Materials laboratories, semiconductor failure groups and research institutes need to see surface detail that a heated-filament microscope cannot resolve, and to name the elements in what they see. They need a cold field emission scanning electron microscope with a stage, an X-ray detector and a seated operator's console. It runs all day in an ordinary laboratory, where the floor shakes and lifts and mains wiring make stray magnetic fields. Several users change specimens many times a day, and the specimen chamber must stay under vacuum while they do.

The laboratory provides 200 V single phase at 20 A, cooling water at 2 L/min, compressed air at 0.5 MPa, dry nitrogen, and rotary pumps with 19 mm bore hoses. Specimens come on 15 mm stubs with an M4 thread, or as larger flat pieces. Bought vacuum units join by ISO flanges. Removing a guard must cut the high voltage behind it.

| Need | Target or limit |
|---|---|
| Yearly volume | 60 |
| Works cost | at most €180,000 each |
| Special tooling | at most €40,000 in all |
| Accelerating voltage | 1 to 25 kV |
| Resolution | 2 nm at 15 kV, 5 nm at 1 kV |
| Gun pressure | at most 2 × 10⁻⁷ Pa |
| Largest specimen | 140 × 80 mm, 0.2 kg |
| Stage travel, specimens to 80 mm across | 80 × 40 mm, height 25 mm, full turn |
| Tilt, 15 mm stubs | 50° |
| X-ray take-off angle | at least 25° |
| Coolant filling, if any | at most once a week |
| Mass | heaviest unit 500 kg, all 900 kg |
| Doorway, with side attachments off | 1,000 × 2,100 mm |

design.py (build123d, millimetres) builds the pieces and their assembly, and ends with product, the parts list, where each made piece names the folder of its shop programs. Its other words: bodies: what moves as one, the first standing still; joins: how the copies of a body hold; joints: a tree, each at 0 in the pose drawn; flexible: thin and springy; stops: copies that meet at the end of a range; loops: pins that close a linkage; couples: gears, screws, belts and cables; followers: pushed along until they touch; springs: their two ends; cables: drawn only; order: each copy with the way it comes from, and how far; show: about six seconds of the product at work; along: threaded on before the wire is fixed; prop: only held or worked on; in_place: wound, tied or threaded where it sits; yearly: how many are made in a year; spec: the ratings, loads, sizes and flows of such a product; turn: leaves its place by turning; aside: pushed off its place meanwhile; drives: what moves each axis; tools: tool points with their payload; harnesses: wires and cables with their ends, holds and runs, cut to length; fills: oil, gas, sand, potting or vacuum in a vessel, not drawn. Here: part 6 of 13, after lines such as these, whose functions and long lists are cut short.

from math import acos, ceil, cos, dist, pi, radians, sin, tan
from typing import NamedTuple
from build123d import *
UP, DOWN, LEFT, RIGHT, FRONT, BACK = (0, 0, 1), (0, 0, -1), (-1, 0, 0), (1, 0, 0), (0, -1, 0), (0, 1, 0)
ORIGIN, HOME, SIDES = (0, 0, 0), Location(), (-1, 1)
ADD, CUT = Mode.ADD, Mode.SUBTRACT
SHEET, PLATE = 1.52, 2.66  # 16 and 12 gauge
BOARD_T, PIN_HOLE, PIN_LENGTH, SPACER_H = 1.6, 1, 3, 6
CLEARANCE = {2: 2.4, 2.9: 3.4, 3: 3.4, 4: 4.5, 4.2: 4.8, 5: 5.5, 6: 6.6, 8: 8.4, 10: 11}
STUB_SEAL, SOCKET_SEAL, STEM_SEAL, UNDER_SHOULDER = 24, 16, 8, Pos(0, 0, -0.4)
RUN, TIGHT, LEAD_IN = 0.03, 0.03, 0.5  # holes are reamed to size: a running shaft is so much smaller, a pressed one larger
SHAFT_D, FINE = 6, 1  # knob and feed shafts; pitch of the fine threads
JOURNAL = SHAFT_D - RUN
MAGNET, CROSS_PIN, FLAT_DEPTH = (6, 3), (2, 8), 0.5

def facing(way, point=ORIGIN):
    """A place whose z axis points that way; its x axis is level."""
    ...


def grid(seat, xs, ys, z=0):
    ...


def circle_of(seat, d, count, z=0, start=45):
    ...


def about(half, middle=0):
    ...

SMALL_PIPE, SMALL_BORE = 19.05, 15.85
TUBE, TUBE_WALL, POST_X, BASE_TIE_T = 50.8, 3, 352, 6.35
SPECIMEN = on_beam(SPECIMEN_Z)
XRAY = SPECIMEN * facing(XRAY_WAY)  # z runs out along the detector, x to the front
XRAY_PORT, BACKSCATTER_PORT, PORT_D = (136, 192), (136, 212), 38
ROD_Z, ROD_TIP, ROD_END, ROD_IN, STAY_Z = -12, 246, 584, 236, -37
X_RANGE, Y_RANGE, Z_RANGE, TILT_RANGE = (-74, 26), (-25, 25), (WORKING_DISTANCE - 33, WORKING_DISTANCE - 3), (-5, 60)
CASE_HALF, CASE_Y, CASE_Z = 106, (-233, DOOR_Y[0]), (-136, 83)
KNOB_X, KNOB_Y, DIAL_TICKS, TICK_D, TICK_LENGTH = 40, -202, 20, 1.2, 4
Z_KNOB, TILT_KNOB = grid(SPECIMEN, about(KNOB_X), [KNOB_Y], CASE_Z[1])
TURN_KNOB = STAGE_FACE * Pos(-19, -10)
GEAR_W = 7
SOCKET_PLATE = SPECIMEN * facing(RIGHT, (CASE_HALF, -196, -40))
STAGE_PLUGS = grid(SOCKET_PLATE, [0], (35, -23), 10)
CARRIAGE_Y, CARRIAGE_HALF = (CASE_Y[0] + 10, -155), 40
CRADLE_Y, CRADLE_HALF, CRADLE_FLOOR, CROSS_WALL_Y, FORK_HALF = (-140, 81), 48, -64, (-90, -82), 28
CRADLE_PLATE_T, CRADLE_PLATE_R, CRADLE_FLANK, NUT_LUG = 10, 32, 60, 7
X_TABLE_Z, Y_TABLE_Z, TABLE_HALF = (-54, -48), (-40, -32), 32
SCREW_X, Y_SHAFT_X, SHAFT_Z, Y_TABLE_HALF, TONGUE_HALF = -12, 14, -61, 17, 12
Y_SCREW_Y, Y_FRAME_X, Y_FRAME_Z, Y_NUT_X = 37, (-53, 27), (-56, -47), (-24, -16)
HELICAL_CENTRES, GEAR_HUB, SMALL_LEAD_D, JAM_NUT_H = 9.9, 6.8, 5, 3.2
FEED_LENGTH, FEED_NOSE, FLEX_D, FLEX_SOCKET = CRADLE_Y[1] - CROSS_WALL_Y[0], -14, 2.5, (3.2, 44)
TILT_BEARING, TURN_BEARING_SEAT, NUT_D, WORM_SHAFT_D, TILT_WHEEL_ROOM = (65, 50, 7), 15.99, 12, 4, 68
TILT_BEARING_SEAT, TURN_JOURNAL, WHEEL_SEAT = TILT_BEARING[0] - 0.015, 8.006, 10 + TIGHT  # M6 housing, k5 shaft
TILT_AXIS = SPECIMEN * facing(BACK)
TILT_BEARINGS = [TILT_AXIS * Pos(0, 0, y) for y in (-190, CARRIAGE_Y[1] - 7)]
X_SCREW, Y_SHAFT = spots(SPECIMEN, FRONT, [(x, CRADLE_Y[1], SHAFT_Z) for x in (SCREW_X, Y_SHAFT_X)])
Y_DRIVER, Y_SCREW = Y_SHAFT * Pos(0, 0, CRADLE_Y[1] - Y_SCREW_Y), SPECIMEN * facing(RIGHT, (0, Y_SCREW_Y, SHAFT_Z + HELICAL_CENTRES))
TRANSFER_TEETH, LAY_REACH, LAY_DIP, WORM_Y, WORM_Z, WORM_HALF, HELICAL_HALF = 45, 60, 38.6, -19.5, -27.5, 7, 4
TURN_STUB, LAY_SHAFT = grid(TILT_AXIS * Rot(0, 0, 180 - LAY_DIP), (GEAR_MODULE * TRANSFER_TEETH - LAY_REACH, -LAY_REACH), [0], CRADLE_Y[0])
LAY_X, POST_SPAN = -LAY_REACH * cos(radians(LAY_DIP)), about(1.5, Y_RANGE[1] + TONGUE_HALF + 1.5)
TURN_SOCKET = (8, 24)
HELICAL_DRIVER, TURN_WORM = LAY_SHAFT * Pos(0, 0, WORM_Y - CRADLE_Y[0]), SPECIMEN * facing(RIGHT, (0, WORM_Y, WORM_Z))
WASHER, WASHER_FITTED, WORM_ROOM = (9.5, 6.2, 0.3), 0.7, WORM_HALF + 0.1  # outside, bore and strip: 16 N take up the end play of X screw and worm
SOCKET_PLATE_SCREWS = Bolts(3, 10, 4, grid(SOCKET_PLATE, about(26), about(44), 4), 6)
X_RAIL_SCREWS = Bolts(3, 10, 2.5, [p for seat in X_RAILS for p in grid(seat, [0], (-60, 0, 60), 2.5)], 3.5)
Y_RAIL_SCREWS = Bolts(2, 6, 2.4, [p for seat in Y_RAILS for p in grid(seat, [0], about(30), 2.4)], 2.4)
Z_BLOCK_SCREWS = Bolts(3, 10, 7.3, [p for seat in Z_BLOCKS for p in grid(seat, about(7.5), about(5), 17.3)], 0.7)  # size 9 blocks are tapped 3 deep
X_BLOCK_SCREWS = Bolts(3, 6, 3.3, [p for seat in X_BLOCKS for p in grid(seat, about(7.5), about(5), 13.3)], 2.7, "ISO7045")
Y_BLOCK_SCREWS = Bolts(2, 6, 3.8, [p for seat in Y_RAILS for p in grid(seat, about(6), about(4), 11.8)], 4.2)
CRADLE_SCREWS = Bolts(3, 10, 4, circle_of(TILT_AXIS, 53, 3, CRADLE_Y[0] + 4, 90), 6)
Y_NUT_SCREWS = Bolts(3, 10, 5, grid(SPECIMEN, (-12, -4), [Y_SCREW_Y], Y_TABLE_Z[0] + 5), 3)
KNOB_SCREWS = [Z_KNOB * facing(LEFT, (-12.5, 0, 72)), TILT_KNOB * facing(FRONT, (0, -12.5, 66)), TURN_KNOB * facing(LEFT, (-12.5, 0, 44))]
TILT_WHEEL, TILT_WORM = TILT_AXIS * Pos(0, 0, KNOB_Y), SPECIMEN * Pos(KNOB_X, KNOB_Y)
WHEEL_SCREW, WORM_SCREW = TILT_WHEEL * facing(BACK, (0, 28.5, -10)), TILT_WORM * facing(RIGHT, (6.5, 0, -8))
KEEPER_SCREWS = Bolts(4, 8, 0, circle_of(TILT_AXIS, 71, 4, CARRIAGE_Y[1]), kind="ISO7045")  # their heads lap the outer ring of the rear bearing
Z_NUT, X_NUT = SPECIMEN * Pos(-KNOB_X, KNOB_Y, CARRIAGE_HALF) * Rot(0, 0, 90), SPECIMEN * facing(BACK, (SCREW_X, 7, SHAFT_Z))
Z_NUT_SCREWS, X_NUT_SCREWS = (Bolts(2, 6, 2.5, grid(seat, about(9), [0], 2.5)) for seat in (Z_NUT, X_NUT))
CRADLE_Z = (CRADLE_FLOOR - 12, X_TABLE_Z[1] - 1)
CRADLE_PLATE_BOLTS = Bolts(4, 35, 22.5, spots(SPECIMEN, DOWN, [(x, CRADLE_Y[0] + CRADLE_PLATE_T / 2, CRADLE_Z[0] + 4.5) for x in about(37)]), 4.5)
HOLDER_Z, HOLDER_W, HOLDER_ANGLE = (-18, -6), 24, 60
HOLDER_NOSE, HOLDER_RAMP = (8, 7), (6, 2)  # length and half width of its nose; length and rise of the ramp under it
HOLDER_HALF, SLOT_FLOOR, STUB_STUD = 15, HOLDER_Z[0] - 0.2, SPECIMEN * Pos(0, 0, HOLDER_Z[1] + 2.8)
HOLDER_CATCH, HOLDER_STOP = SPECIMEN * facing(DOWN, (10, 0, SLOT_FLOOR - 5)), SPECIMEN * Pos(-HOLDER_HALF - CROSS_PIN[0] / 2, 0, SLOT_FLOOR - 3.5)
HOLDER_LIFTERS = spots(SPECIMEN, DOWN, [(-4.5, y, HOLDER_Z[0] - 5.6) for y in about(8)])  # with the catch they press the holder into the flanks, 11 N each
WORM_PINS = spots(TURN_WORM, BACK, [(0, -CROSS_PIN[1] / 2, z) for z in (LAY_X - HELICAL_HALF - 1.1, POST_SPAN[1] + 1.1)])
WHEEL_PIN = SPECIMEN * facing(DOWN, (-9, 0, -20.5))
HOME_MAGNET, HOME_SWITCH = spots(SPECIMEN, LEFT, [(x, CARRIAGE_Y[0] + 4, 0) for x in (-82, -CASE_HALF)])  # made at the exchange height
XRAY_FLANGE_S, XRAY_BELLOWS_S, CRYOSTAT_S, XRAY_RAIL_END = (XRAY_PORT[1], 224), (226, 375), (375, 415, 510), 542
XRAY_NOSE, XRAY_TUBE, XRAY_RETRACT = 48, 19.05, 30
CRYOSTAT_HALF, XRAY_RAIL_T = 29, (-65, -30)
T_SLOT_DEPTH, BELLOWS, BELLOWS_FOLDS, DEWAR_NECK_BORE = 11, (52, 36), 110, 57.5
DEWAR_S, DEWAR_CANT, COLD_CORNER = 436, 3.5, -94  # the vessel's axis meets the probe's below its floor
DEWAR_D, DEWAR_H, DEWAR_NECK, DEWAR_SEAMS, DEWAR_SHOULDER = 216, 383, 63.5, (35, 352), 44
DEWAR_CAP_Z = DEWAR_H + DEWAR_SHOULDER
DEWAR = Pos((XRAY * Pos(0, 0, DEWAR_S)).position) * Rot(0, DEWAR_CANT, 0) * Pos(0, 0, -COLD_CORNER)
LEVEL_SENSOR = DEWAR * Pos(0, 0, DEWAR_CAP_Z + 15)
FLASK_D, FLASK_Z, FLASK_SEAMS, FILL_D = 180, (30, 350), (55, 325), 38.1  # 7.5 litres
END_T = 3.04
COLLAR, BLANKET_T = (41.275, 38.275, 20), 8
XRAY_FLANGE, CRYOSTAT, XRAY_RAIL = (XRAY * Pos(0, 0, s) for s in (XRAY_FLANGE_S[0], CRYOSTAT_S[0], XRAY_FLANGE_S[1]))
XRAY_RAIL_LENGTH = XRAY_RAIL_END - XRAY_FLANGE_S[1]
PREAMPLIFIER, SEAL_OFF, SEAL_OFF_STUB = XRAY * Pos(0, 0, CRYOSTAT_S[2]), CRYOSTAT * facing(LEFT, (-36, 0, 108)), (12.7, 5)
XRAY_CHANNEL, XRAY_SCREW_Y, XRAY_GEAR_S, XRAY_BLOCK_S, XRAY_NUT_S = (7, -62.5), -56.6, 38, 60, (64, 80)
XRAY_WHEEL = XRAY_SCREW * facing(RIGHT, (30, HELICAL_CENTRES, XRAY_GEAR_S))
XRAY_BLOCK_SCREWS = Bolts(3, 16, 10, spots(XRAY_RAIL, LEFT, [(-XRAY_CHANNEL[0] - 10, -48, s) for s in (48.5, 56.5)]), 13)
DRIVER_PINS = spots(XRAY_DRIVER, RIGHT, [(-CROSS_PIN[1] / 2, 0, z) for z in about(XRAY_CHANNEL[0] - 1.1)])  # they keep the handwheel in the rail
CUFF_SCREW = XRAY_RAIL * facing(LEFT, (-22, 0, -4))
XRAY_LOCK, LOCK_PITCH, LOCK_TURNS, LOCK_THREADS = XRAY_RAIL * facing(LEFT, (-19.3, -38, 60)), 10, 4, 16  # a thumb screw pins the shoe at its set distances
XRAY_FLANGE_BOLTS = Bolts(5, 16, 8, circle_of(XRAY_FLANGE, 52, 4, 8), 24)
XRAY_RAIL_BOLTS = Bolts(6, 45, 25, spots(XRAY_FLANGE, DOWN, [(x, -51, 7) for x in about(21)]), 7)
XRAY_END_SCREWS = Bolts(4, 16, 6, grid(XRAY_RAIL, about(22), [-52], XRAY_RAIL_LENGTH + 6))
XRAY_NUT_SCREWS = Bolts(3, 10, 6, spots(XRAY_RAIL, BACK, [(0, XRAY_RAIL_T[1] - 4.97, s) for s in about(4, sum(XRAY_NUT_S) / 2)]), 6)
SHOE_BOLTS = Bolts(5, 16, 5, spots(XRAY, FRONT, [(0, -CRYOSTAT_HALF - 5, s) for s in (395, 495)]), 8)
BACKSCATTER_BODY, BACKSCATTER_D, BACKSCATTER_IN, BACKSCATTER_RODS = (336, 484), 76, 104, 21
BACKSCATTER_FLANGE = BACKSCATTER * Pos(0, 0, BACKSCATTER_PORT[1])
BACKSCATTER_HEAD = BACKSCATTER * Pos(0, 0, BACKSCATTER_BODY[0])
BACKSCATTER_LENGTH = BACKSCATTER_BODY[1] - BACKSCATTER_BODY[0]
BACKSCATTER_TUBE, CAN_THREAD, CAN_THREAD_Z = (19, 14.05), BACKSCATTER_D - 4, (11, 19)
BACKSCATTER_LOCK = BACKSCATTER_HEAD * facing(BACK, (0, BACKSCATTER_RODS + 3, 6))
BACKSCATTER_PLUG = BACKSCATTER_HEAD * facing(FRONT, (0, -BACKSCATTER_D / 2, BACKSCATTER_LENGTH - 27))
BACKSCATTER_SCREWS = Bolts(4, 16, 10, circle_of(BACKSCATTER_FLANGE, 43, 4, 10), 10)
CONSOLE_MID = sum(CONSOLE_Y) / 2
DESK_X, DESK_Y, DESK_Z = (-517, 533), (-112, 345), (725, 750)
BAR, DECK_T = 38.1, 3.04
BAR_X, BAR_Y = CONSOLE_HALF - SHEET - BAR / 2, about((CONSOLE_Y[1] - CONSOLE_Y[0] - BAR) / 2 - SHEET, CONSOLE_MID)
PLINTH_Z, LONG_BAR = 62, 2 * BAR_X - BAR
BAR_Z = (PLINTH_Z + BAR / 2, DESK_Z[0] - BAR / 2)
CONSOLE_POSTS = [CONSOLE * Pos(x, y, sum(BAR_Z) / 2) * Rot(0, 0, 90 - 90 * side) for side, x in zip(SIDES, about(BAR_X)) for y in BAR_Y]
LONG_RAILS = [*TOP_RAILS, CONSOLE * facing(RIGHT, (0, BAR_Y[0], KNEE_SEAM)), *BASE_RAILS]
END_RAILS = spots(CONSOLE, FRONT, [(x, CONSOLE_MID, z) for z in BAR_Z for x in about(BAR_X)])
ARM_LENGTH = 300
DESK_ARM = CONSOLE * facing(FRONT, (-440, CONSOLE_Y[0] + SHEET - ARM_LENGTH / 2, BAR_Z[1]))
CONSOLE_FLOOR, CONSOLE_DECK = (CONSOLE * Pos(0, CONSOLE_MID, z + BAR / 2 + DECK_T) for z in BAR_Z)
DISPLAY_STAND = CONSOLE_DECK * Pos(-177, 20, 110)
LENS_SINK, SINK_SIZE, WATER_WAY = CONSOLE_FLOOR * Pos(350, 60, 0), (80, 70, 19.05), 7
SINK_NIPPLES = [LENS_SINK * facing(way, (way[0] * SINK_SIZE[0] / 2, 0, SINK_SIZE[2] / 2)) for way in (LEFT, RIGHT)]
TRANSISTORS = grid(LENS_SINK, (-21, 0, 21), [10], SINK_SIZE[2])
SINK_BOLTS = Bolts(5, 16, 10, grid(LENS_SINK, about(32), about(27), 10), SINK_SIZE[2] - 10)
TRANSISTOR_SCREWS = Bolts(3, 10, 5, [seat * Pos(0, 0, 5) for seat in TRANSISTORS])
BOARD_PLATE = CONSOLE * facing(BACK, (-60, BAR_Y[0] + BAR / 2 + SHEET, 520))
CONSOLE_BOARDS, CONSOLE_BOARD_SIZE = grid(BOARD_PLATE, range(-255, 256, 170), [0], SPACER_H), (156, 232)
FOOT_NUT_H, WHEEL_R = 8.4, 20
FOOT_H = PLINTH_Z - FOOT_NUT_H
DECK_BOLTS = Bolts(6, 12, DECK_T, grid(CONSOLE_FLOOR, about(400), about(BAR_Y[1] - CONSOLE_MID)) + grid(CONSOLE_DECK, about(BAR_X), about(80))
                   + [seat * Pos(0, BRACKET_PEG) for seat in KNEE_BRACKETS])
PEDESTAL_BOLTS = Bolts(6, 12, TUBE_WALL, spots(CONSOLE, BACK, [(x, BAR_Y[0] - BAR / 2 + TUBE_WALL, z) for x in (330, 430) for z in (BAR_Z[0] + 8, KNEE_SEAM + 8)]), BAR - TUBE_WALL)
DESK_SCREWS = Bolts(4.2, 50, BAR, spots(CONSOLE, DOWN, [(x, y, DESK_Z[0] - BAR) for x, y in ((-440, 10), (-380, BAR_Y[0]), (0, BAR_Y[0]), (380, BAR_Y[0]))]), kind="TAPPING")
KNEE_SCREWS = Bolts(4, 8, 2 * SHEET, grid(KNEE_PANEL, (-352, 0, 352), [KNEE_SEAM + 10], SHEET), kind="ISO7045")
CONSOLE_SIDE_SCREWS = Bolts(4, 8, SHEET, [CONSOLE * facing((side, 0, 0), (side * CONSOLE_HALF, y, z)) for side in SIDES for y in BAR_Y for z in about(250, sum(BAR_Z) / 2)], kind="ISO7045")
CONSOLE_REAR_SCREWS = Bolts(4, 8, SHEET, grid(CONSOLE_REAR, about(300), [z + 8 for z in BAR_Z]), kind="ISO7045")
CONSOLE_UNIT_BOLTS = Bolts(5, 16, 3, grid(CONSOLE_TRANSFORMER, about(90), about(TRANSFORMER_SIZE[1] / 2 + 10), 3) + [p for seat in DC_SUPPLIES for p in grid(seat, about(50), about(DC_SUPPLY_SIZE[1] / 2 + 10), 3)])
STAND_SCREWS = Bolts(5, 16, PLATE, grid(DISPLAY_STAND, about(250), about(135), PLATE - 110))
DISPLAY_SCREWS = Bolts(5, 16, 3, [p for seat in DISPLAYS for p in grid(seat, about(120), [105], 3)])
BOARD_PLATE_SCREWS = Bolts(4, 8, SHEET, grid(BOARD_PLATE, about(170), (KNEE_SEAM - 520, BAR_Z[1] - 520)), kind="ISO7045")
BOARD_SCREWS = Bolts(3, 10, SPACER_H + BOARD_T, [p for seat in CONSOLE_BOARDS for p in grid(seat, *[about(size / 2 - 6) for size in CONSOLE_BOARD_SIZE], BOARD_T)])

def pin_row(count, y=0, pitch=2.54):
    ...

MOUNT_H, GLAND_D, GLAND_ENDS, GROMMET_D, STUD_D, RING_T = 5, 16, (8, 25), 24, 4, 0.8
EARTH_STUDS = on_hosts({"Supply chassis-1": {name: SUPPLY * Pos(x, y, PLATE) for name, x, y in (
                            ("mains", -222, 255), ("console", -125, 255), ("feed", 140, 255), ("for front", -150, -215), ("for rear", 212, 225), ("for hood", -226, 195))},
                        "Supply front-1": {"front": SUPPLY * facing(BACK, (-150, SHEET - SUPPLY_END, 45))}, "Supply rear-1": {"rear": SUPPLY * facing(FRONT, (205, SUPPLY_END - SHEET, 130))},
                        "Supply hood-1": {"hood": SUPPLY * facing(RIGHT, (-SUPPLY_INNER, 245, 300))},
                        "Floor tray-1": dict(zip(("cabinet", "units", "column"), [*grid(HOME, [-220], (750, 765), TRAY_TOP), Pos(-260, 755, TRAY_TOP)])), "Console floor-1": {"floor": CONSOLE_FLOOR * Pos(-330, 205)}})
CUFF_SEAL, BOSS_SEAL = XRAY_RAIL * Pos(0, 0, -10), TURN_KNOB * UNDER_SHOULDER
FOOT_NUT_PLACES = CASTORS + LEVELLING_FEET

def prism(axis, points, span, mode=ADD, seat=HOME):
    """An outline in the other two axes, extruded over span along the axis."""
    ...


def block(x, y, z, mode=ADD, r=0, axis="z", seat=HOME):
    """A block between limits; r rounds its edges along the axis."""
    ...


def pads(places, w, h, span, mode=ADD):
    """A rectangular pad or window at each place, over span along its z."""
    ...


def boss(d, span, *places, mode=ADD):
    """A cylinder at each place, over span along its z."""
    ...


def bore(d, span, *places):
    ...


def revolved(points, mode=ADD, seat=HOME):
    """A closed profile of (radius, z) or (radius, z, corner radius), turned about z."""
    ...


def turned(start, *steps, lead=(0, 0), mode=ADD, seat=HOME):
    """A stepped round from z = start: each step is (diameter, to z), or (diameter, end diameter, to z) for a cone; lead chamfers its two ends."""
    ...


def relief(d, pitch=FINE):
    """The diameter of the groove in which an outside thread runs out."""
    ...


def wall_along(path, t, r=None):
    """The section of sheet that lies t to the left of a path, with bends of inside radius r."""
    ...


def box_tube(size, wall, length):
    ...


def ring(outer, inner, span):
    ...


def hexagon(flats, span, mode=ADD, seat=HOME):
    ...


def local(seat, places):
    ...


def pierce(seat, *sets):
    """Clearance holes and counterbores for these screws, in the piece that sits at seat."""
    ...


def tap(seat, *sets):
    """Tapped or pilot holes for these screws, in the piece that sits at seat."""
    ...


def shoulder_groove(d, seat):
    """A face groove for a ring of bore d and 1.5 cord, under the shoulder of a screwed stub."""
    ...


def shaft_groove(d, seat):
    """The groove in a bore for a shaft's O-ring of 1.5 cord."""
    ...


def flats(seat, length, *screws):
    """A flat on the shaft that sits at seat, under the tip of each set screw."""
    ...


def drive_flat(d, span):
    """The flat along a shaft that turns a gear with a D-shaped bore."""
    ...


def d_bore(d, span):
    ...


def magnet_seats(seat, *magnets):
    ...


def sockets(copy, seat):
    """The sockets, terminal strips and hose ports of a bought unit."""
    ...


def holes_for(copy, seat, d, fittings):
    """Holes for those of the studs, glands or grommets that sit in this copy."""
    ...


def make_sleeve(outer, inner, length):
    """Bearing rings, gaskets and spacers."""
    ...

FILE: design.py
def make_rotation_shaft():
    """One carries the knob, one the first transfer gear; a hexagon tip of the flexible shaft slides in the first and is brazed into the second."""
    with BuildPart() as part:
        turned(8, (10, 17.9), (JOURNAL, 56), lead=(0, LEAD_IN))
        bore(FLEX_D, (TURN_SOCKET[0], TURN_SOCKET[1] + 2))
        hexagon(FLEX_SOCKET[0], TURN_SOCKET, CUT)
        block((-SHAFT_D, FLAT_DEPTH - SHAFT_D / 2), about(SHAFT_D), (36, 47.5), CUT)
    return part.part


def make_rotation_knob():
    with BuildPart() as part:
        turned(30.1, (32, 54), (32, 28, 57), (18, 68), (18, 15, 70))
        bore(SHAFT_D, (30.1, 58))
        bore(TICK_D, (30.1, 30.1 + TICK_LENGTH), *circle_of(HOME, 32 + TICK_D / 2, DIAL_TICKS, start=0))
        bore(4, (-11, 4), *local(TURN_KNOB, KNOB_SCREWS[2:]))
    return part.part


def make_socket_plate():
    with BuildPart() as part:
        block(about(35), about(52), (0, 10), r=3)
        for seat in local(SOCKET_PLATE, STAGE_PLUGS):
            bore(12, (-10, 0), seat)
            shoulder_groove(SOCKET_SEAL, seat)
        pierce(SOCKET_PLATE, SOCKET_PLATE_SCREWS)
    return part.part


def make_stage_socket():
    with BuildPart() as part:
        turned(-9, (12, 0), (25, 3), (20, 8))
    return part.part


def make_stage_plug():
    with BuildPart() as part:
        turned(8, (19, 24), (19, 14, 30))
    return part.part


def make_earth_post():
    with BuildPart() as part:
        turned(-8, (6, 0), (14, 10), (22, 22), (22, 18, 24))
    return part.part


def make_guide_rail(size, length, seat, screws):
    with BuildPart() as part:
        w, h = size[:2]
        block(about(w / 2), about(length / 2), (0, h))
        pads(grid(HOME, about(w / 2), [0]), 1.6, length, (h - 2.4, h - 1.2), CUT)
        pierce(seat, screws)
    return part.part


def make_guide_block(size, seat, screws):
    with BuildPart() as part:
        w, h, wide, high, length = size
        block(about(wide / 2), about(length / 2), (1.5, high))
        block(about(w / 2 + 0.03), about(length / 2), (0, h + 0.03), CUT)
        pads(grid(HOME, about(w / 2), [0]), 1.5, length, (h - 2.37, h - 1.23))
        tap(seat, screws)
    return part.part


def make_z_carriage():
    """Carries the tilt bearings and worm; the height screw lifts it."""
    with BuildPart() as part:
        front, back = CARRIAGE_Y
        block(about(82), (front, front + Z_BLOCK_SCREWS.grip), about(CARRIAGE_HALF))
        block((-82, 0), (front, front + 8), about(CARRIAGE_HALF))
        block(about(54), CARRIAGE_Y, about(CARRIAGE_HALF))
        for side, tilt in zip((1, -1), TILT_RANGE):  # horns on which the flanks of the cradle plate end the tilt
            block((side * 20, side * 36), (back, CRADLE_Y[0] + 6), (CRADLE_PLATE_R, CARRIAGE_HALF), seat=Rot(0, tilt + side * CRADLE_FLANK, 0))
        turned(front, (TILT_WHEEL_ROOM, -195), (59, -190), (TILT_BEARING_SEAT, back), mode=CUT, seat=facing(BACK))
        block((26, 60), about(11.5, KNOB_Y), about(12.1), CUT, r=4.9, axis="x")
        bore(SHAFT_D, about(CARRIAGE_HALF), Pos(KNOB_X, KNOB_Y))
        turned(-CARRIAGE_HALF, (9, CARRIAGE_HALF - 15), (NUT_D, CARRIAGE_HALF), mode=CUT, seat=Pos(-KNOB_X, KNOB_Y))
        bore(5, (0, 12), *local(SPECIMEN, [WHEEL_SCREW]))
        magnet_seats(SPECIMEN, HOME_MAGNET)
        pierce(SPECIMEN, Z_BLOCK_SCREWS)
        tap(SPECIMEN, KEEPER_SCREWS, Z_NUT_SCREWS)
    return part.part


def make_bearing_spacer():
    # Between the outer rings of the tilt bearings
    with BuildPart() as part:
        ring(64.9, 60, (7, local(TILT_BEARINGS[0], TILT_BEARINGS)[1].position.Z))
    return part.part


def make_tilt_wheel():
    """Its rear hub bears on the front bearing."""
    with BuildPart() as part:
        turned(-14, (58, -6), (63, 6), (54, 12))
        bore(50, (-14, 12))
        bore(3, (-5, 1), *local(TILT_WHEEL, [WHEEL_SCREW]))
    return part.part


def make_tilt_worm():
    with BuildPart() as part:
        turned(-12, (16, 12), lead=(LEAD_IN, LEAD_IN))
        bore(SHAFT_D, about(12))
        bore(3, (-5, 2), *local(TILT_WORM, [WORM_SCREW]))
    return part.part


def make_z_screw():
    with BuildPart() as part:
        turned(-92, (6, -17), (11, -14.1), (JOURNAL, 80), lead=(LEAD_IN, LEAD_IN))
        flats(Z_KNOB, 10, KNOB_SCREWS[0])
    return part.part


def make_lead_nut():
    with BuildPart() as part:
        boss(NUT_D - RUN, (-14, 0))
        block(about(11.5), about(6), (0, 2.5), r=3)
        bore(6.1, (-14, 2.5))
        pierce(Z_NUT, Z_NUT_SCREWS)
    return part.part


def make_tilt_shaft():
    with BuildPart() as part:
        turned(-CASE_Z[1] - 30, (JOURNAL, 71), lead=(LEAD_IN, LEAD_IN))
        flats(TILT_KNOB, 10, KNOB_SCREWS[1])
        flats(TILT_KNOB, 4, WORM_SCREW)
    return part.part


def make_tilt_spindle():
    """Hollow, with a flared mouth that guides the flexible shaft of the rotation; the bearing seat is 50 k5."""
    with BuildPart() as part:
        turned(KNOB_Y - 15, (50 - RUN, KNOB_Y + 12), (50.01, CARRIAGE_Y[1]), (54, CARRIAGE_Y[1] + 4), (62, CRADLE_Y[0]), lead=(LEAD_IN, 0))
        turned(KNOB_Y - 15, (46, 42, KNOB_Y), (42, CRADLE_Y[0]), mode=CUT)
        flats(TILT_AXIS, 4, WHEEL_SCREW)
        tap(TILT_AXIS, CRADLE_SCREWS)
    return part.part


def make_tilt_cradle():
    """Its cross walls carry the X screw and the Y drive shaft; their flexible shafts swing in the fork at its front."""
    with BuildPart() as part:
        front, back = CRADLE_Y
        block(about(CRADLE_HALF), CRADLE_Y, CRADLE_Z)
        block(about(CRADLE_HALF), (X_RANGE[0] - TABLE_HALF, back - 8), (CRADLE_FLOOR, CRADLE_Z[1]), CUT)
        block(about(FORK_HALF), (front - 5, CROSS_WALL_Y[0]), CRADLE_Z, CUT, r=3.4)
        block(about(FORK_HALF), (CROSS_WALL_Y[1], back - 8), (SHAFT_Z - 6.5, CRADLE_FLOOR), CUT, r=3.4)
        block(about(FORK_HALF), (CROSS_WALL_Y[1], X_RANGE[1] + NUT_LUG), CRADLE_Z, CUT, r=3.4)  # its end stops the lug of the X table
        block(about(24), CROSS_WALL_Y, (CRADLE_FLOOR, X_TABLE_Z[0] - 1))
        block((-CRADLE_HALF, -FORK_HALF), (front + CRADLE_PLATE_T - 0.5, front + CRADLE_PLATE_T + GEAR_W + 2), (CRADLE_FLOOR + 2, CRADLE_Z[1]), CUT)  # for the transfer gear
        bore(SHAFT_D, (0, FEED_LENGTH), *local(SPECIMEN, [X_SCREW, Y_SHAFT]))
        pierce(SPECIMEN, CRADLE_PLATE_BOLTS)
        tap(SPECIMEN, X_RAIL_SCREWS)
    return part.part


def make_cradle_plate():
    # Hangs the cradle from the tilt spindle and carries the transfer gears
    with BuildPart() as part:
        span, apex = (CRADLE_Y[0], CRADLE_Y[0] + CRADLE_PLATE_T), CRADLE_PLATE_R / cos(radians(CRADLE_FLANK))
        half = [(54, CRADLE_Z[1]), (54, apex - 54 * tan(radians(CRADLE_FLANK)))]
        prism("y", [*half, (0, apex, CRADLE_PLATE_R), *[(-x, z) for x, z in half[::-1]]], span)
        bore(SHAFT_D, (0, CRADLE_PLATE_T), *local(SPECIMEN, [TURN_STUB, LAY_SHAFT]))
        pierce(SPECIMEN, CRADLE_SCREWS)
        tap(SPECIMEN, CRADLE_PLATE_BOLTS)
    return part.part


def make_x_screw():
    """The flexible shaft is brazed into its front journal."""
    with BuildPart() as part:
        turned(-3 - WASHER_FITTED, (10, -WASHER_FITTED), (JOURNAL, FEED_LENGTH + 6))
        bore(FLEX_D, (FEED_LENGTH - 2, FEED_LENGTH + 6))
    return part.part


def make_y_drive_shaft():
    """Its flat turns the helical driver of the Y screw wherever X stands. The flexible shaft is brazed into its front end."""
    with BuildPart() as part:
        end = FEED_LENGTH + 6
        turned(-5.5, (JOURNAL, end), lead=(0.3, 0.3))
        drive_flat(SHAFT_D, (9, end))
        bore(FLEX_D, (end - 8, end))
    return part.part


def make_y_screw():
    """Two jam nuts take up its end play against the hub of its gear."""
    with BuildPart() as part:
        shoulder, end = Y_SHAFT_X - HELICAL_HALF, Y_FRAME_X[1] + 8
        turned(Y_FRAME_X[0], (SMALL_LEAD_D - RUN, shoulder), (WORM_SHAFT_D - RUN, Y_FRAME_X[1]), (4, end))
        drive_flat(WORM_SHAFT_D, (shoulder, end))
    return part.part


def make_x_table():
    """Its posts carry the cross shaft and stop the Y table; its cheeks take the helical drivers along their shafts; the frame at its back carries the Y screw."""
    with BuildPart() as part:
        left, top, cheeks = -53, X_TABLE_Z[1], Y_TABLE_Z[1]
        prism("z", [(left, -TABLE_HALF), (CRADLE_HALF, -TABLE_HALF), (CRADLE_HALF, 27), (Y_FRAME_X[1], 27, 5.7), (Y_FRAME_X[1], Y_SCREW_Y + 9), (left, Y_SCREW_Y + 9)], X_TABLE_Z)
        block(about(12, SCREW_X), about(NUT_LUG), (SHAFT_Z - 11, X_TABLE_Z[0]))
        bore(NUT_D, about(NUT_LUG), facing(BACK, (SCREW_X, 0, SHAFT_Z)))
        block((left, -POST_SPAN[0]), about(HELICAL_HALF + 4, WORM_Y), (top, cheeks))
        block((left - 5, -POST_SPAN[1]), about(HELICAL_HALF + 0.1, WORM_Y), (top + 4, cheeks), CUT, r=3)
        block(POST_SPAN, about(HELICAL_HALF + 4, WORM_Y), (top, cheeks))
        for side in SIDES:
            block([side * x for x in POST_SPAN], about(4, WORM_Y), (top, WORM_Z + 4))
        block(Y_FRAME_X, about(9, Y_SCREW_Y), Y_FRAME_Z)
        for side in SIDES:
            block(about(5, Y_SHAFT_X), [Y_SCREW_Y + side * y for y in (HELICAL_HALF + 0.05, 9)], (SHAFT_Z - 5, X_TABLE_Z[0]))
        block((Y_FRAME_X[0] + 3, Y_SHAFT_X + GEAR_HUB + RUN), about(6, Y_SCREW_Y), (Y_FRAME_Z[0] - 0.5, Y_FRAME_Z[1]), CUT, r=2.2)
        turned(Y_FRAME_X[0], (SMALL_LEAD_D, 0), (WORM_SHAFT_D, Y_FRAME_X[1]), mode=CUT, seat=local(SPECIMEN, [Y_SCREW])[0])
        bore(SHAFT_D + 0.2, about(9), *local(SPECIMEN, [Y_DRIVER]))
        bore(WORM_SHAFT_D, about(POST_SPAN[1]), *local(SPECIMEN, [TURN_WORM]))
        bore(SHAFT_D + 0.2, about(HELICAL_HALF + 4), *local(SPECIMEN, [HELICAL_DRIVER]))
        pierce(SPECIMEN, X_BLOCK_SCREWS)
        tap(SPECIMEN, Y_RAIL_SCREWS, X_NUT_SCREWS)
    return part.part


def make_y_table():
    """The lugs on its tongue take the worm along the cross shaft."""
    with BuildPart() as part:
        (left, right), top, rear, neck = about(Y_TABLE_HALF), Y_TABLE_Z[1], Y_SCREW_Y + 5, -7
        prism("z", [(left, rear, 3), (right, rear, 3), (right, neck, 1), (TONGUE_HALF, neck, 3.4), (TONGUE_HALF, -TABLE_HALF, 3), (-TONGUE_HALF, -TABLE_HALF, 3), (-TONGUE_HALF, neck, 3.4), (left, neck, 1)], Y_TABLE_Z)
        block(about(TONGUE_HALF), about(4.5, WORM_Y), (top, WORM_Z + 4))
        block(about(WORM_ROOM), (-TABLE_HALF - 5, -10.5), (top - 1, WORM_Z + 4), CUT, r=3.4)
        bore(CLEARANCE[WORM_SHAFT_D], about(TONGUE_HALF), *local(SPECIMEN, [TURN_WORM]))
        turned(Y_TABLE_Z[0], (14, top - 5), (TURN_BEARING_SEAT, top), mode=CUT)
        pierce(SPECIMEN, Y_BLOCK_SCREWS, Y_NUT_SCREWS)
    return part.part


def make_y_nut():
    with BuildPart() as part:
        top, screw = Y_TABLE_Z[0], local(SPECIMEN, [Y_SCREW])[0]
        prism("y", [(Y_NUT_X[0], top - 5), (Y_NUT_X[1], top), (0, top), (0, top - 5), (Y_NUT_X[1], top - 5), *[(x, screw.position.Z - 4.5) for x in Y_NUT_X[::-1]]], about(4.5, Y_SCREW_Y))
        bore(SMALL_LEAD_D + 0.1, Y_NUT_X, screw)
        tap(SPECIMEN, Y_NUT_SCREWS)
    return part.part


def make_rotation_worm_shaft():
    """The cross shaft: its flat turns the worm wherever Y stands."""
    with BuildPart() as part:
        pins = local(TURN_WORM, WORM_PINS)
        start, end = (pin.position.Z + 3.5 * side for pin, side in zip(pins, SIDES))
        turned(start, (WORM_SHAFT_D - RUN, end), lead=(0.3, 0.3))
        drive_flat(WORM_SHAFT_D, (start, end))
        bore(CROSS_PIN[0], (0, CROSS_PIN[1]), *pins)
    return part.part


def make_lay_shaft():
    """Its flat turns the helical driver wherever X stands."""
    with BuildPart() as part:
        end = X_RANGE[1] + WORM_Y - CRADLE_Y[0] + HELICAL_HALF + 6.5
        turned(-6, (JOURNAL, end), lead=(LEAD_IN, 0.3))
        drive_flat(SHAFT_D, (CRADLE_PLATE_T + GEAR_W, end))
    return part.part


def make_helical_gear(shaft, hub=HELICAL_HALF):
    with BuildPart() as part:
        turned(-HELICAL_HALF, (8, -3), (9.8, 3), (8, hub))
        d_bore(shaft, (-HELICAL_HALF, hub))
    return part.part


def make_rotation_worm():
    with BuildPart() as part:
        turned(-WORM_ROOM, (8.8, WORM_ROOM - WASHER_FITTED), (SHAFT_D, WORM_HALF))
        d_bore(WORM_SHAFT_D, about(WORM_ROOM))
    return part.part


def make_pinned_gear(outer, inner, span, seat, pin):
    """A small wheel or pinion with the hole for its spring pin."""
    with BuildPart() as part:
        ring(outer, inner, span)
        bore(CROSS_PIN[0], (-2, CROSS_PIN[1] + 2), *local(seat, [pin]))
    return part.part


def make_turntable():
    """The holder slides into its dovetail from the airlock's side, up to a pin."""
    with BuildPart() as part:
        floor, top = SLOT_FLOOR, HOLDER_Z[0] + 5
        half = [(HOLDER_W / 2 - (z - HOLDER_Z[0]) / tan(radians(HOLDER_ANGLE)), z) for z in (floor, top)]
        turned(Y_TABLE_Z[1] - 5, (TURN_JOURNAL, Y_TABLE_Z[1]), (WHEEL_SEAT, -24.5), (14, floor - 5), (32, 40, floor - 3), (40, top), lead=(LEAD_IN, 0))
        prism("x", half + [(-y, z) for y, z in half[::-1]], about(21), CUT)
        bore(4, (-5.5, 0), *local(SPECIMEN, [HOLDER_CATCH, *HOLDER_LIFTERS]))
        bore(CROSS_PIN[0], (0, 4), *local(SPECIMEN, [HOLDER_STOP]))
        bore(CROSS_PIN[0], (-0.5, 3), *local(SPECIMEN, [WHEEL_PIN]))
    return part.part


def make_specimen_holder():
    """Its tapered nose and ramp find the dovetail from 2 aside or below; a sprung ball bears on the edge of the dimple in its foot and keeps it on the stop."""
    with BuildPart() as part:
        floor, top = HOLDER_Z
        flank = [(HOLDER_W / 2 - (z - floor) / tan(radians(HOLDER_ANGLE)), z) for z in (floor + 0.6, top)]
        half = [(flank[0][0], floor), *flank]
        prism("x", half + [(-y, z) for y, z in half[::-1]], about(HOLDER_HALF))
        prism("y", [(-HOLDER_HALF, floor), (HOLDER_RAMP[0] - HOLDER_HALF, floor), (-HOLDER_HALF, floor + HOLDER_RAMP[1])], about(HOLDER_W), CUT)
        for side in SIDES:
            prism("z", [(-HOLDER_HALF, side * HOLDER_NOSE[1]), (HOLDER_NOSE[0] - HOLDER_HALF, side * HOLDER_W / 2), (-HOLDER_HALF, side * HOLDER_W / 2)], HOLDER_Z, CUT)
        bore(4, (-12, 0), *local(SPECIMEN, [STUB_STUD]))
        bore(2.2, (-6.2, -5), *local(SPECIMEN, [Pos(0.19, 0, 0) * HOLDER_CATCH]))
        bore(4, (7, HOLDER_HALF), facing(RIGHT, (0, 0, ROD_Z)))  # M4 for the exchange rod
    return part.part


def make_specimen_stub():
    """15 mm stub with an M4 thread."""
    with BuildPart() as part:
        boss(15, (-6, 0))
        bore(4, (-6, -1.6))
    return part.part


# ---------------------------------------------------------------- X-ray and backscatter detectors

def make_x_ray_flange():
    with BuildPart() as part:
        high = XRAY_FLANGE_S[1] - XRAY_FLANGE_S[0]
        prism("z", [(-42, XRAY_RAIL_T[0]), (42, XRAY_RAIL_T[0]), (42, 20), (28, 34), (-28, 34), (-42, 20)], (0, high))
        bore(STUB_SEAL, (0, high))
        shaft_groove(STUB_SEAL, *local(XRAY_FLANGE, [CUFF_SEAL]))
        turned(-11, (4, 1), (5, 21), mode=CUT, seat=local(XRAY_FLANGE, [CUFF_SCREW])[0])
        pierce(XRAY_FLANGE, XRAY_FLANGE_BOLTS, XRAY_RAIL_BOLTS)
    return part.part


def make_x_ray_rail():
    """A T-slot guides the shoe; the lead screw lies in the channel under it."""
    with BuildPart() as part:
        bottom, top = XRAY_RAIL_T
        half = [(30, bottom), (30, top), (14, top), (14, top - 5), (22, top - 5), (22, top - T_SLOT_DEPTH), (XRAY_CHANNEL[0], top - T_SLOT_DEPTH), XRAY_CHANNEL]
        prism("z", half + [(-x, y) for x, y in half[::-1]], (0, XRAY_RAIL_LENGTH))
        bore(SHAFT_D, (-50, 0), *local(XRAY_RAIL, [XRAY_WHEEL]))
        bore(4, (0, 12), *local(XRAY_RAIL, [XRAY_LOCK]))
        pierce(XRAY_RAIL, XRAY_BLOCK_SCREWS)
        tap(XRAY_RAIL, XRAY_RAIL_BOLTS, XRAY_END_SCREWS)
    return part.part


def make_x_ray_scale():
    with BuildPart() as part:
        block(about(7), about(80), (0, 0.91))
        pads(grid(HOME, [2], range(-75, 76, 10)), 8, 1.2, (0.61, 0.91), CUT)
    return part.part


def make_x_ray_rail_end():
    with BuildPart() as part:
        block(about(30), XRAY_RAIL_T, (0, 6), r=2)
        pierce(XRAY_RAIL * Pos(0, 0, XRAY_RAIL_LENGTH), XRAY_END_SCREWS)
    return part.part


def make_x_ray_shoe():
    with BuildPart() as part:
        top = XRAY_RAIL_T[1]
        half = [(13.95, -CRYOSTAT_HALF), (13.95, top - 5.05), (21.8, top - 5.05), (21.8, top - 10.97)]
        prism("z", half + [(-x, y) for x, y in half[::-1]], (0, XRAY_RAIL_LENGTH - XRAY_RETRACT))
        bore(4.2, (0, 3), *[Pos(0, 0, -s) * local(XRAY_RAIL, [XRAY_LOCK])[0] for s in range(0, XRAY_RETRACT + 1, LOCK_PITCH)])
        pierce(XRAY_RAIL, SHOE_BOLTS, XRAY_NUT_SCREWS)
    return part.part


def make_x_ray_nut():
    with BuildPart() as part:
        block(about(6.5), (XRAY_SCREW_Y - 5, XRAY_RAIL_T[1] - 10.97), XRAY_NUT_S)
        bore(SMALL_LEAD_D + 0.1, XRAY_NUT_S, Pos(0, XRAY_SCREW_Y))
        tap(XRAY_RAIL, XRAY_NUT_SCREWS)
    return part.part


def make_x_ray_screw():
    # Its lead of 4 degrees locks itself against the 240 N of weight and air pressure
    with BuildPart() as part:
        gear = XRAY_GEAR_S - HELICAL_HALF
        turned(gear - 8, (4, gear), (WORM_SHAFT_D - RUN, XRAY_BLOCK_S + RUN), (10, XRAY_BLOCK_S + 2), (SMALL_LEAD_D, XRAY_NUT_S[1] + XRAY_RETRACT + 2))
        drive_flat(WORM_SHAFT_D, (gear - 8, XRAY_GEAR_S + GEAR_HUB))
    return part.part


def make_x_ray_thrust_block():
    # Takes the collar of the lead screw
    with BuildPart() as part:
        span = (XRAY_GEAR_S + GEAR_HUB + RUN, XRAY_BLOCK_S)
        block((-XRAY_CHANNEL[0], 6), (XRAY_CHANNEL[1], -43), span)
        bore(WORM_SHAFT_D, span, Pos(0, XRAY_SCREW_Y))
        tap(XRAY_RAIL, XRAY_BLOCK_SCREWS)
    return part.part


def make_x_ray_handwheel():
    with BuildPart() as part:
        turned(-48, (JOURNAL, 0.7), (16, 8), (46, 20), (46, 42, 22), lead=(LEAD_IN, 0))
        drive_flat(SHAFT_D, (-48, -22))
        bore(CROSS_PIN[0], (0, CROSS_PIN[1]), *local(XRAY_WHEEL, DRIVER_PINS))
    return part.part


def make_cryostat():
    """Joins the vessel's neck to the probe tube. The jacket is pumped out through the valve at its back."""
    with BuildPart() as part:
        collar, back = CRYOSTAT_S[1] - CRYOSTAT_S[0], CRYOSTAT_S[2] - CRYOSTAT_S[0]
        block(about(32), about(CRYOSTAT_HALF), (0, collar), r=12)
        block(about(36), about(CRYOSTAT_HALF), (collar - 4, back), r=3)
        turned(0, (XRAY_TUBE, 8), (16, 65), mode=CUT)
        bore(30, (COLD_CORNER - 12, 0), *local(CRYOSTAT, [DEWAR]))
        turned(65, (10, back - 10), (12, back), mode=CUT)
        shoulder_groove(SOCKET_SEAL, Pos(0, 0, back))
        stub, depth = SEAL_OFF_STUB
        turned(-36, (8, -depth - 1.4), (8, stub, -depth), (stub, 0), mode=CUT, seat=local(CRYOSTAT, [SEAL_OFF])[0])
        tap(CRYOSTAT, SHOE_BOLTS)
    return part.part


def make_x_ray_preamplifier():
    with BuildPart() as part:
        turned(-8, (12, 0), (22, 2))
        prism("x", [(-16, 0), (16, 0), (16, 22), (7, 48), (-7, 48), (-16, 22)], about(10))
    return part.part


def make_seal_off_valve():
    # An operator seats its plug while the pump still runs; air holds the plug on its ring, and 0.1 bar in the jacket lifts it
    with BuildPart() as part:
        d, depth = SEAL_OFF_STUB
        turned(-depth, (d, 6), (19, 20), (21, 26), (21, 19, 27))
        bore(8, (-depth, 12))
    return part.part


def make_x_ray_bellows():
    with BuildPart() as part:
        ring(*BELLOWS, (0, XRAY_BELLOWS_S[1] - XRAY_BELLOWS_S[0]))
    return part.part


def make_bellows_cuff():
    # Welded to the bellows' fixed end; it plugs into the ring in the flange
    with BuildPart() as part:
        turned(-14, (STUB_SEAL - RUN, 0), (BELLOWS[0], XRAY_BELLOWS_S[0] - XRAY_FLANGE_S[1]), lead=(LEAD_IN, 0))
        bore(20, (-14, 2))
    return part.part


def make_probe_tube():
    with BuildPart() as part:
        ring(XRAY_TUBE, SMALL_BORE, (0, CRYOSTAT_S[0] + 8 - XRAY_NOSE))
    return part.part


def make_x_ray_window():
    with BuildPart() as part:
        turned(-3, (12, XRAY_TUBE, 0), (SMALL_BORE - 0.05, 3))
        bore(8, (-2.5, 3))
    return part.part


def make_x_ray_crystal():
    with BuildPart() as part:
        boss(13, (0, 20))
        bore(6.4, (12, 20))
    return part.part


def make_cold_finger():
    with BuildPart() as part:
        boss(6.35, (0, DEWAR_S - XRAY_NOSE - 18))
    return part.part


def make_finger_support():
    # Centres the cold finger in the probe tube; its thin wall lets 0.04 W through
    with BuildPart() as part:
        turned(0, (10, 24), (SMALL_BORE - 0.2, 25.5))
        turned(0, (6.4, 3), (8.8, 25.5), mode=CUT)
    return part.part


def make_cold_stem():
    """Carries the cold from the flask's floor down to the finger."""
    with BuildPart() as part:
        turned(COLD_CORNER - 10, (15.8, FLASK_Z[0] - 5), (46, FLASK_Z[0]), (COLLAR[0], FLASK_Z[0] + 4))
        bore(6.4, (DEWAR_S - 20, DEWAR_S), *local(DEWAR, [XRAY]))
    return part.part


def make_dewar_neck():
    """Mitred to sit on the cryostat."""
    with BuildPart() as part:
        ring(DEWAR_NECK, DEWAR_NECK_BORE, (COLD_CORNER, 0))
        block(about(50), (-80, CRYOSTAT_HALF), (-50, 200), CUT, seat=local(DEWAR, [CRYOSTAT])[0])
    return part.part

def make_dewar_bottom():
    with BuildPart() as part:
        revolved(wall_along([(26, 0), (DEWAR_D / 2 + SHEET, 0), (DEWAR_D / 2 + SHEET, DEWAR_SEAMS[0])], END_T, 10))
    return part.part


def make_dewar_shell():
    with BuildPart() as part:
        ring(DEWAR_D, DEWAR_D - 2 * SHEET, (DEWAR_SEAMS[0], DEWAR_SEAMS[1] + 8))
    return part.part


def make_dewar_top():
    with BuildPart() as part:
        revolved(wall_along([(DEWAR_D / 2 + SHEET, DEWAR_SEAMS[1]), (DEWAR_D / 2 + SHEET, DEWAR_H), (36, DEWAR_H + DEWAR_SHOULDER), (COLLAR[0] / 2 + 0.05, DEWAR_H + DEWAR_SHOULDER)], SHEET, 12))
    return part.part


def make_flask_body():
    with BuildPart() as part:
        ring(FLASK_D, FLASK_D - 2 * SHEET, FLASK_SEAMS)
    return part.part


def make_flask_end():
    """The upper one takes the neck's collar, the lower one the cold stem."""
    with BuildPart() as part:
        revolved(wall_along([(FLASK_D / 2, FLASK_SEAMS[1]), (FLASK_D / 2, FLASK_Z[1]), (COLLAR[0] / 2 + 0.05, FLASK_Z[1])], END_T, 20))
    return part.part


def make_fill_neck():
    """Glass-fibre tube by which the flask hangs."""
    with BuildPart() as part:
        ring(FILL_D, FILL_D - 3, (FLASK_Z[1] - 9, DEWAR_CAP_Z + 8))
    return part.part


def make_neck_collar():
    # Welded into the top of flask and jacket; the fill neck is bonded along its whole bore
    return make_sleeve(*COLLAR)


def make_superinsulation():
    # Wrapped round the flask, it lets 0.4 W through; the charcoal cloth next to the cold wall keeps the vacuum
    with BuildPart() as part:
        revolved(wall_along([(22, FLASK_Z[1]), (FLASK_D / 2, FLASK_Z[1]), (FLASK_D / 2, FLASK_Z[0]), (24, FLASK_Z[0])], BLANKET_T, 20))
    return part.part


def make_dewar_cap():
    """Lies loose over the neck, so that the gas can leave."""
    with BuildPart() as part:
        revolved([(0, 10), (22, 10), (22, 0), (28, 0), (28, 15, 3), (0, 15)])
        bore(4, (-6, 0), *local(DEWAR * Pos(0, 0, DEWAR_CAP_Z), [LEVEL_SENSOR]))
    return part.part


def make_level_sensor():
    # Hangs from the cap into the nitrogen and cuts the crystal's bias when that runs low
    with BuildPart() as part:
        turned(-350, (3.5, -5), (4.1, 0), (8, 7))
    return part.part


def make_backscatter_flange():
    with BuildPart() as part:
        turned(0, (54, 19), (54, 52, 20))
        turned(0, (BACKSCATTER_TUBE[0], 20), lead=(0, LEAD_IN), mode=CUT)
        shaft_groove(BACKSCATTER_TUBE[0], Pos(0, 0, 6))
        bore(6, (8, 20), *grid(HOME, [0], about(BACKSCATTER_RODS)))
        pierce(BACKSCATTER_FLANGE, BACKSCATTER_SCREWS)
    return part.part


def make_backscatter_guide():
    with BuildPart() as part:
        turned(10, (JOURNAL, BACKSCATTER_BODY[0] - BACKSCATTER_PORT[1] + 20), lead=(0.7, LEAD_IN))
    return part.part


def make_backscatter_head():
    with BuildPart() as part:
        shoulder, end = CAN_THREAD_Z
        turned(0, (BACKSCATTER_D, shoulder), (relief(CAN_THREAD), shoulder + 2), (CAN_THREAD, end), lead=(1.5, 0.7))
        turned(0, (BACKSCATTER_TUBE[0], 14), (CAN_THREAD - 8, end), mode=CUT)
        bore(SHAFT_D, (0, 14), *grid(HOME, [0], about(BACKSCATTER_RODS)))
        bore(4, (-1, 16), *local(BACKSCATTER_HEAD, [BACKSCATTER_LOCK]))
    return part.part


def make_backscatter_can():
    with BuildPart() as part:
        end = BACKSCATTER_LENGTH
        turned(CAN_THREAD_Z[0], (BACKSCATTER_D, end - 16), (BACKSCATTER_D - 2, end - 14), (BACKSCATTER_D, end - 2), (BACKSCATTER_D, BACKSCATTER_D - 4, end))
        turned(CAN_THREAD_Z[0], (CAN_THREAD, CAN_THREAD_Z[1]), (CAN_THREAD + 0.4, CAN_THREAD_Z[1] + 3), (BACKSCATTER_D - 8, end - 4), mode=CUT)
        bore(12, (-8, 1), *local(BACKSCATTER_HEAD, [BACKSCATTER_PLUG]))
    return part.part


def make_backscatter_plug():
    with BuildPart() as part:
        turned(-4.6, (8, -4), (12, 0), (18, 16), (18, 9, 34))
    return part.part


def make_backscatter_tube():
    with BuildPart() as part:
        ring(BACKSCATTER_TUBE[0] - RUN, BACKSCATTER_TUBE[1], (BACKSCATTER_IN + 50 - BACKSCATTER_BODY[0], 14))
    return part.part


def make_backscatter_scintillator():
    """A photomultiplier on a light guide that ends in a flat blade with a hole for the beam."""
    with BuildPart() as part:
        tip = BACKSCATTER_IN - BACKSCATTER_BODY[0]
        turned(tip + 45, (13.95, 14), (28.5, 130))
        boss(10, (-9, -4.6), *local(BACKSCATTER_HEAD, [BACKSCATTER_PLUG]))  # its socket
        block((0, 10), (-32, -29), (119, 123))  # the socket's short lead passes beside the guide rod
        block((7, 10), (-32, 0), (119, 123))
        block(about(6), about(2.5), (tip - 8, tip + 45))
        bore(4, about(3), facing(BACK, (0, 0, tip)))
    return part.part


def make_thumb_screw():
    with BuildPart() as part:
        turned(0, (4, 20), (13, 29))
    return part.part


# ---------------------------------------------------------------- Display console

def make_console_bar(length, seat, tapped=(), pierced=(), feet=()):
    with BuildPart() as part:
        box_tube(BAR, TUBE_WALL, length)
        tap(seat, *tapped)
        pierce(seat, *pierced)
        if feet:
            bore(CLEARANCE[10], (0, 18), *local(seat, feet))
    return part.part


def make_long_rail():
    """Drilled alike for its five places: at the top, the knee and the base."""
    top, rear, knee, base = LONG_RAILS[:4]

    def as_at(seat, screws):
        return screws._replace(places=[top * place for place in local(seat, screws.places)])

    return make_console_bar(LONG_BAR, top, [BOARD_PLATE_SCREWS, as_at(rear, CONSOLE_REAR_SCREWS), as_at(knee, KNEE_SCREWS), as_at(base, DECK_BOLTS)],
                            [DESK_SCREWS, as_at(knee, PEDESTAL_BOLTS)], [top * place for place in local(base, FOOT_NUT_PLACES)])


def make_desk_arm():
    return make_console_bar(ARM_LENGTH, DESK_ARM, [], [DESK_SCREWS])


def make_console_post():
    return make_console_bar(BAR_Z[1] - BAR_Z[0] + BAR, CONSOLE_POSTS[0], [CONSOLE_SIDE_SCREWS])


def make_end_rail():
    return make_console_bar(BAR_Y[1] - BAR_Y[0] - BAR, END_RAILS[2], [DECK_BOLTS])


def make_console_floor():
    with BuildPart() as part:
        block(about(BAR_X - BAR / 2 - 2), about(BAR_Y[1] - CONSOLE_MID + 15), (-DECK_T, 0), r=3)
        pierce(CONSOLE_FLOOR, DECK_BOLTS)
        tap(CONSOLE_FLOOR, CONSOLE_UNIT_BOLTS, SINK_BOLTS)
        holes_for("Console floor-1", CONSOLE_FLOOR, STUD_D, EARTH_STUDS)
    return part.part


def make_console_deck():
    with BuildPart() as part:
        block(about(BAR_X + 15), (DESK_Y[1] + 3 - CONSOLE_MID, BAR_Y[1] - CONSOLE_MID + 15), (-DECK_T, 0), r=3)
        block((200, 420), (60, 180), (-DECK_T, 0), CUT, r=20)
        pierce(CONSOLE_DECK, DECK_BOLTS)
        tap(CONSOLE_DECK, STAND_SCREWS)
    return part.part


def make_castor():
    with BuildPart() as part:
        turned(-5, (44, 0), (10, 14))
        prism("x", [(-18, -5), (20, -5), (20, -42, 6), (2, -42, 6)], about(16))
        block(about(13), about(30), (-60, -8), CUT)
        revolved([(0, -16), (4, -16), (4, -12), (WHEEL_R, -12, 4), (WHEEL_R, 12, 4), (4, 12), (4, 16), (0, 16)], seat=facing(RIGHT, (0, 11, WHEEL_R - FOOT_H)))
    return part.part


def make_levelling_foot():
    with BuildPart() as part:
        turned(-FOOT_H, (44, 6 - FOOT_H), (44, 16, 18 - FOOT_H), (10, 14))
        hexagon(16, (-8, 0))
    return part.part


def make_transformer(copy, size, seat, screws):
    with BuildPart() as part:
        w, d, h = size
        block(about(w / 2), about(d / 2 + 18), (0, 3))
        block(about(w / 2), about(d / 4), (3, h))
        block(about(w / 3), about(d / 2), (h / 5, 4 * h / 5), r=25)
        pierce(seat, screws)
        sockets(copy, seat)
    return part.part


def make_lens_sink():
    """Water-cooled block for the pass transistors of the lens currents."""
    with BuildPart() as part:
        w, d, h = SINK_SIZE
        block(about(w / 2), about(d / 2), (0, h), r=3)
        bore(WATER_WAY, (-w / 2, 0), *local(LENS_SINK, SINK_NIPPLES))
        bore(10, (-10, 0), *local(LENS_SINK, SINK_NIPPLES))
        pierce(LENS_SINK, SINK_BOLTS)
        tap(LENS_SINK, TRANSISTOR_SCREWS)
    return part.part


def make_pass_transistor():
    """TO-3PF, about its fixing hole: the case keeps its drain off the water-cooled sink."""
    with BuildPart() as part:
        block(about(8), (-15, 6), (0, 5))
        pads(pin_row(3, -22, 5.45), 1.2, 14, (2.4, 3))
        pierce(TRANSISTORS[0], TRANSISTOR_SCREWS)
    return part.part


def make_hose_fitting():
    with BuildPart() as part:
        turned(-7, (10, 0), (17, 22))
        hexagon(17, (0, 7))
        bore(WATER_WAY, (-7, 22))
    return part.part


def make_board_plate():
    with BuildPart() as part:
        block(about(345), (-240, BAR_Z[1] - 520 + 12), (-SHEET, 0), r=3)
        pierce(BOARD_PLATE, BOARD_PLATE_SCREWS)
        tap(BOARD_PLATE, BOARD_SCREWS)
    return part.part


def make_console_board():
    with BuildPart() as part:
        block(*[about(size / 2) for size in CONSOLE_BOARD_SIZE], (0, BOARD_T), r=2)
        pierce(CONSOLE_BOARDS[0], BOARD_SCREWS)
    return part.part


def make_display_stand():
    with BuildPart() as part:
        prism("x", wall_along([(148, PLATE - 110), (122, PLATE - 110), (122, 0), (-122, 0), (-122, PLATE - 110), (-148, PLATE - 110)], PLATE), about(290))
        pierce(DISPLAY_STAND, STAND_SCREWS)
        tap(DISPLAY_STAND, DISPLAY_SCREWS)
    return part.part
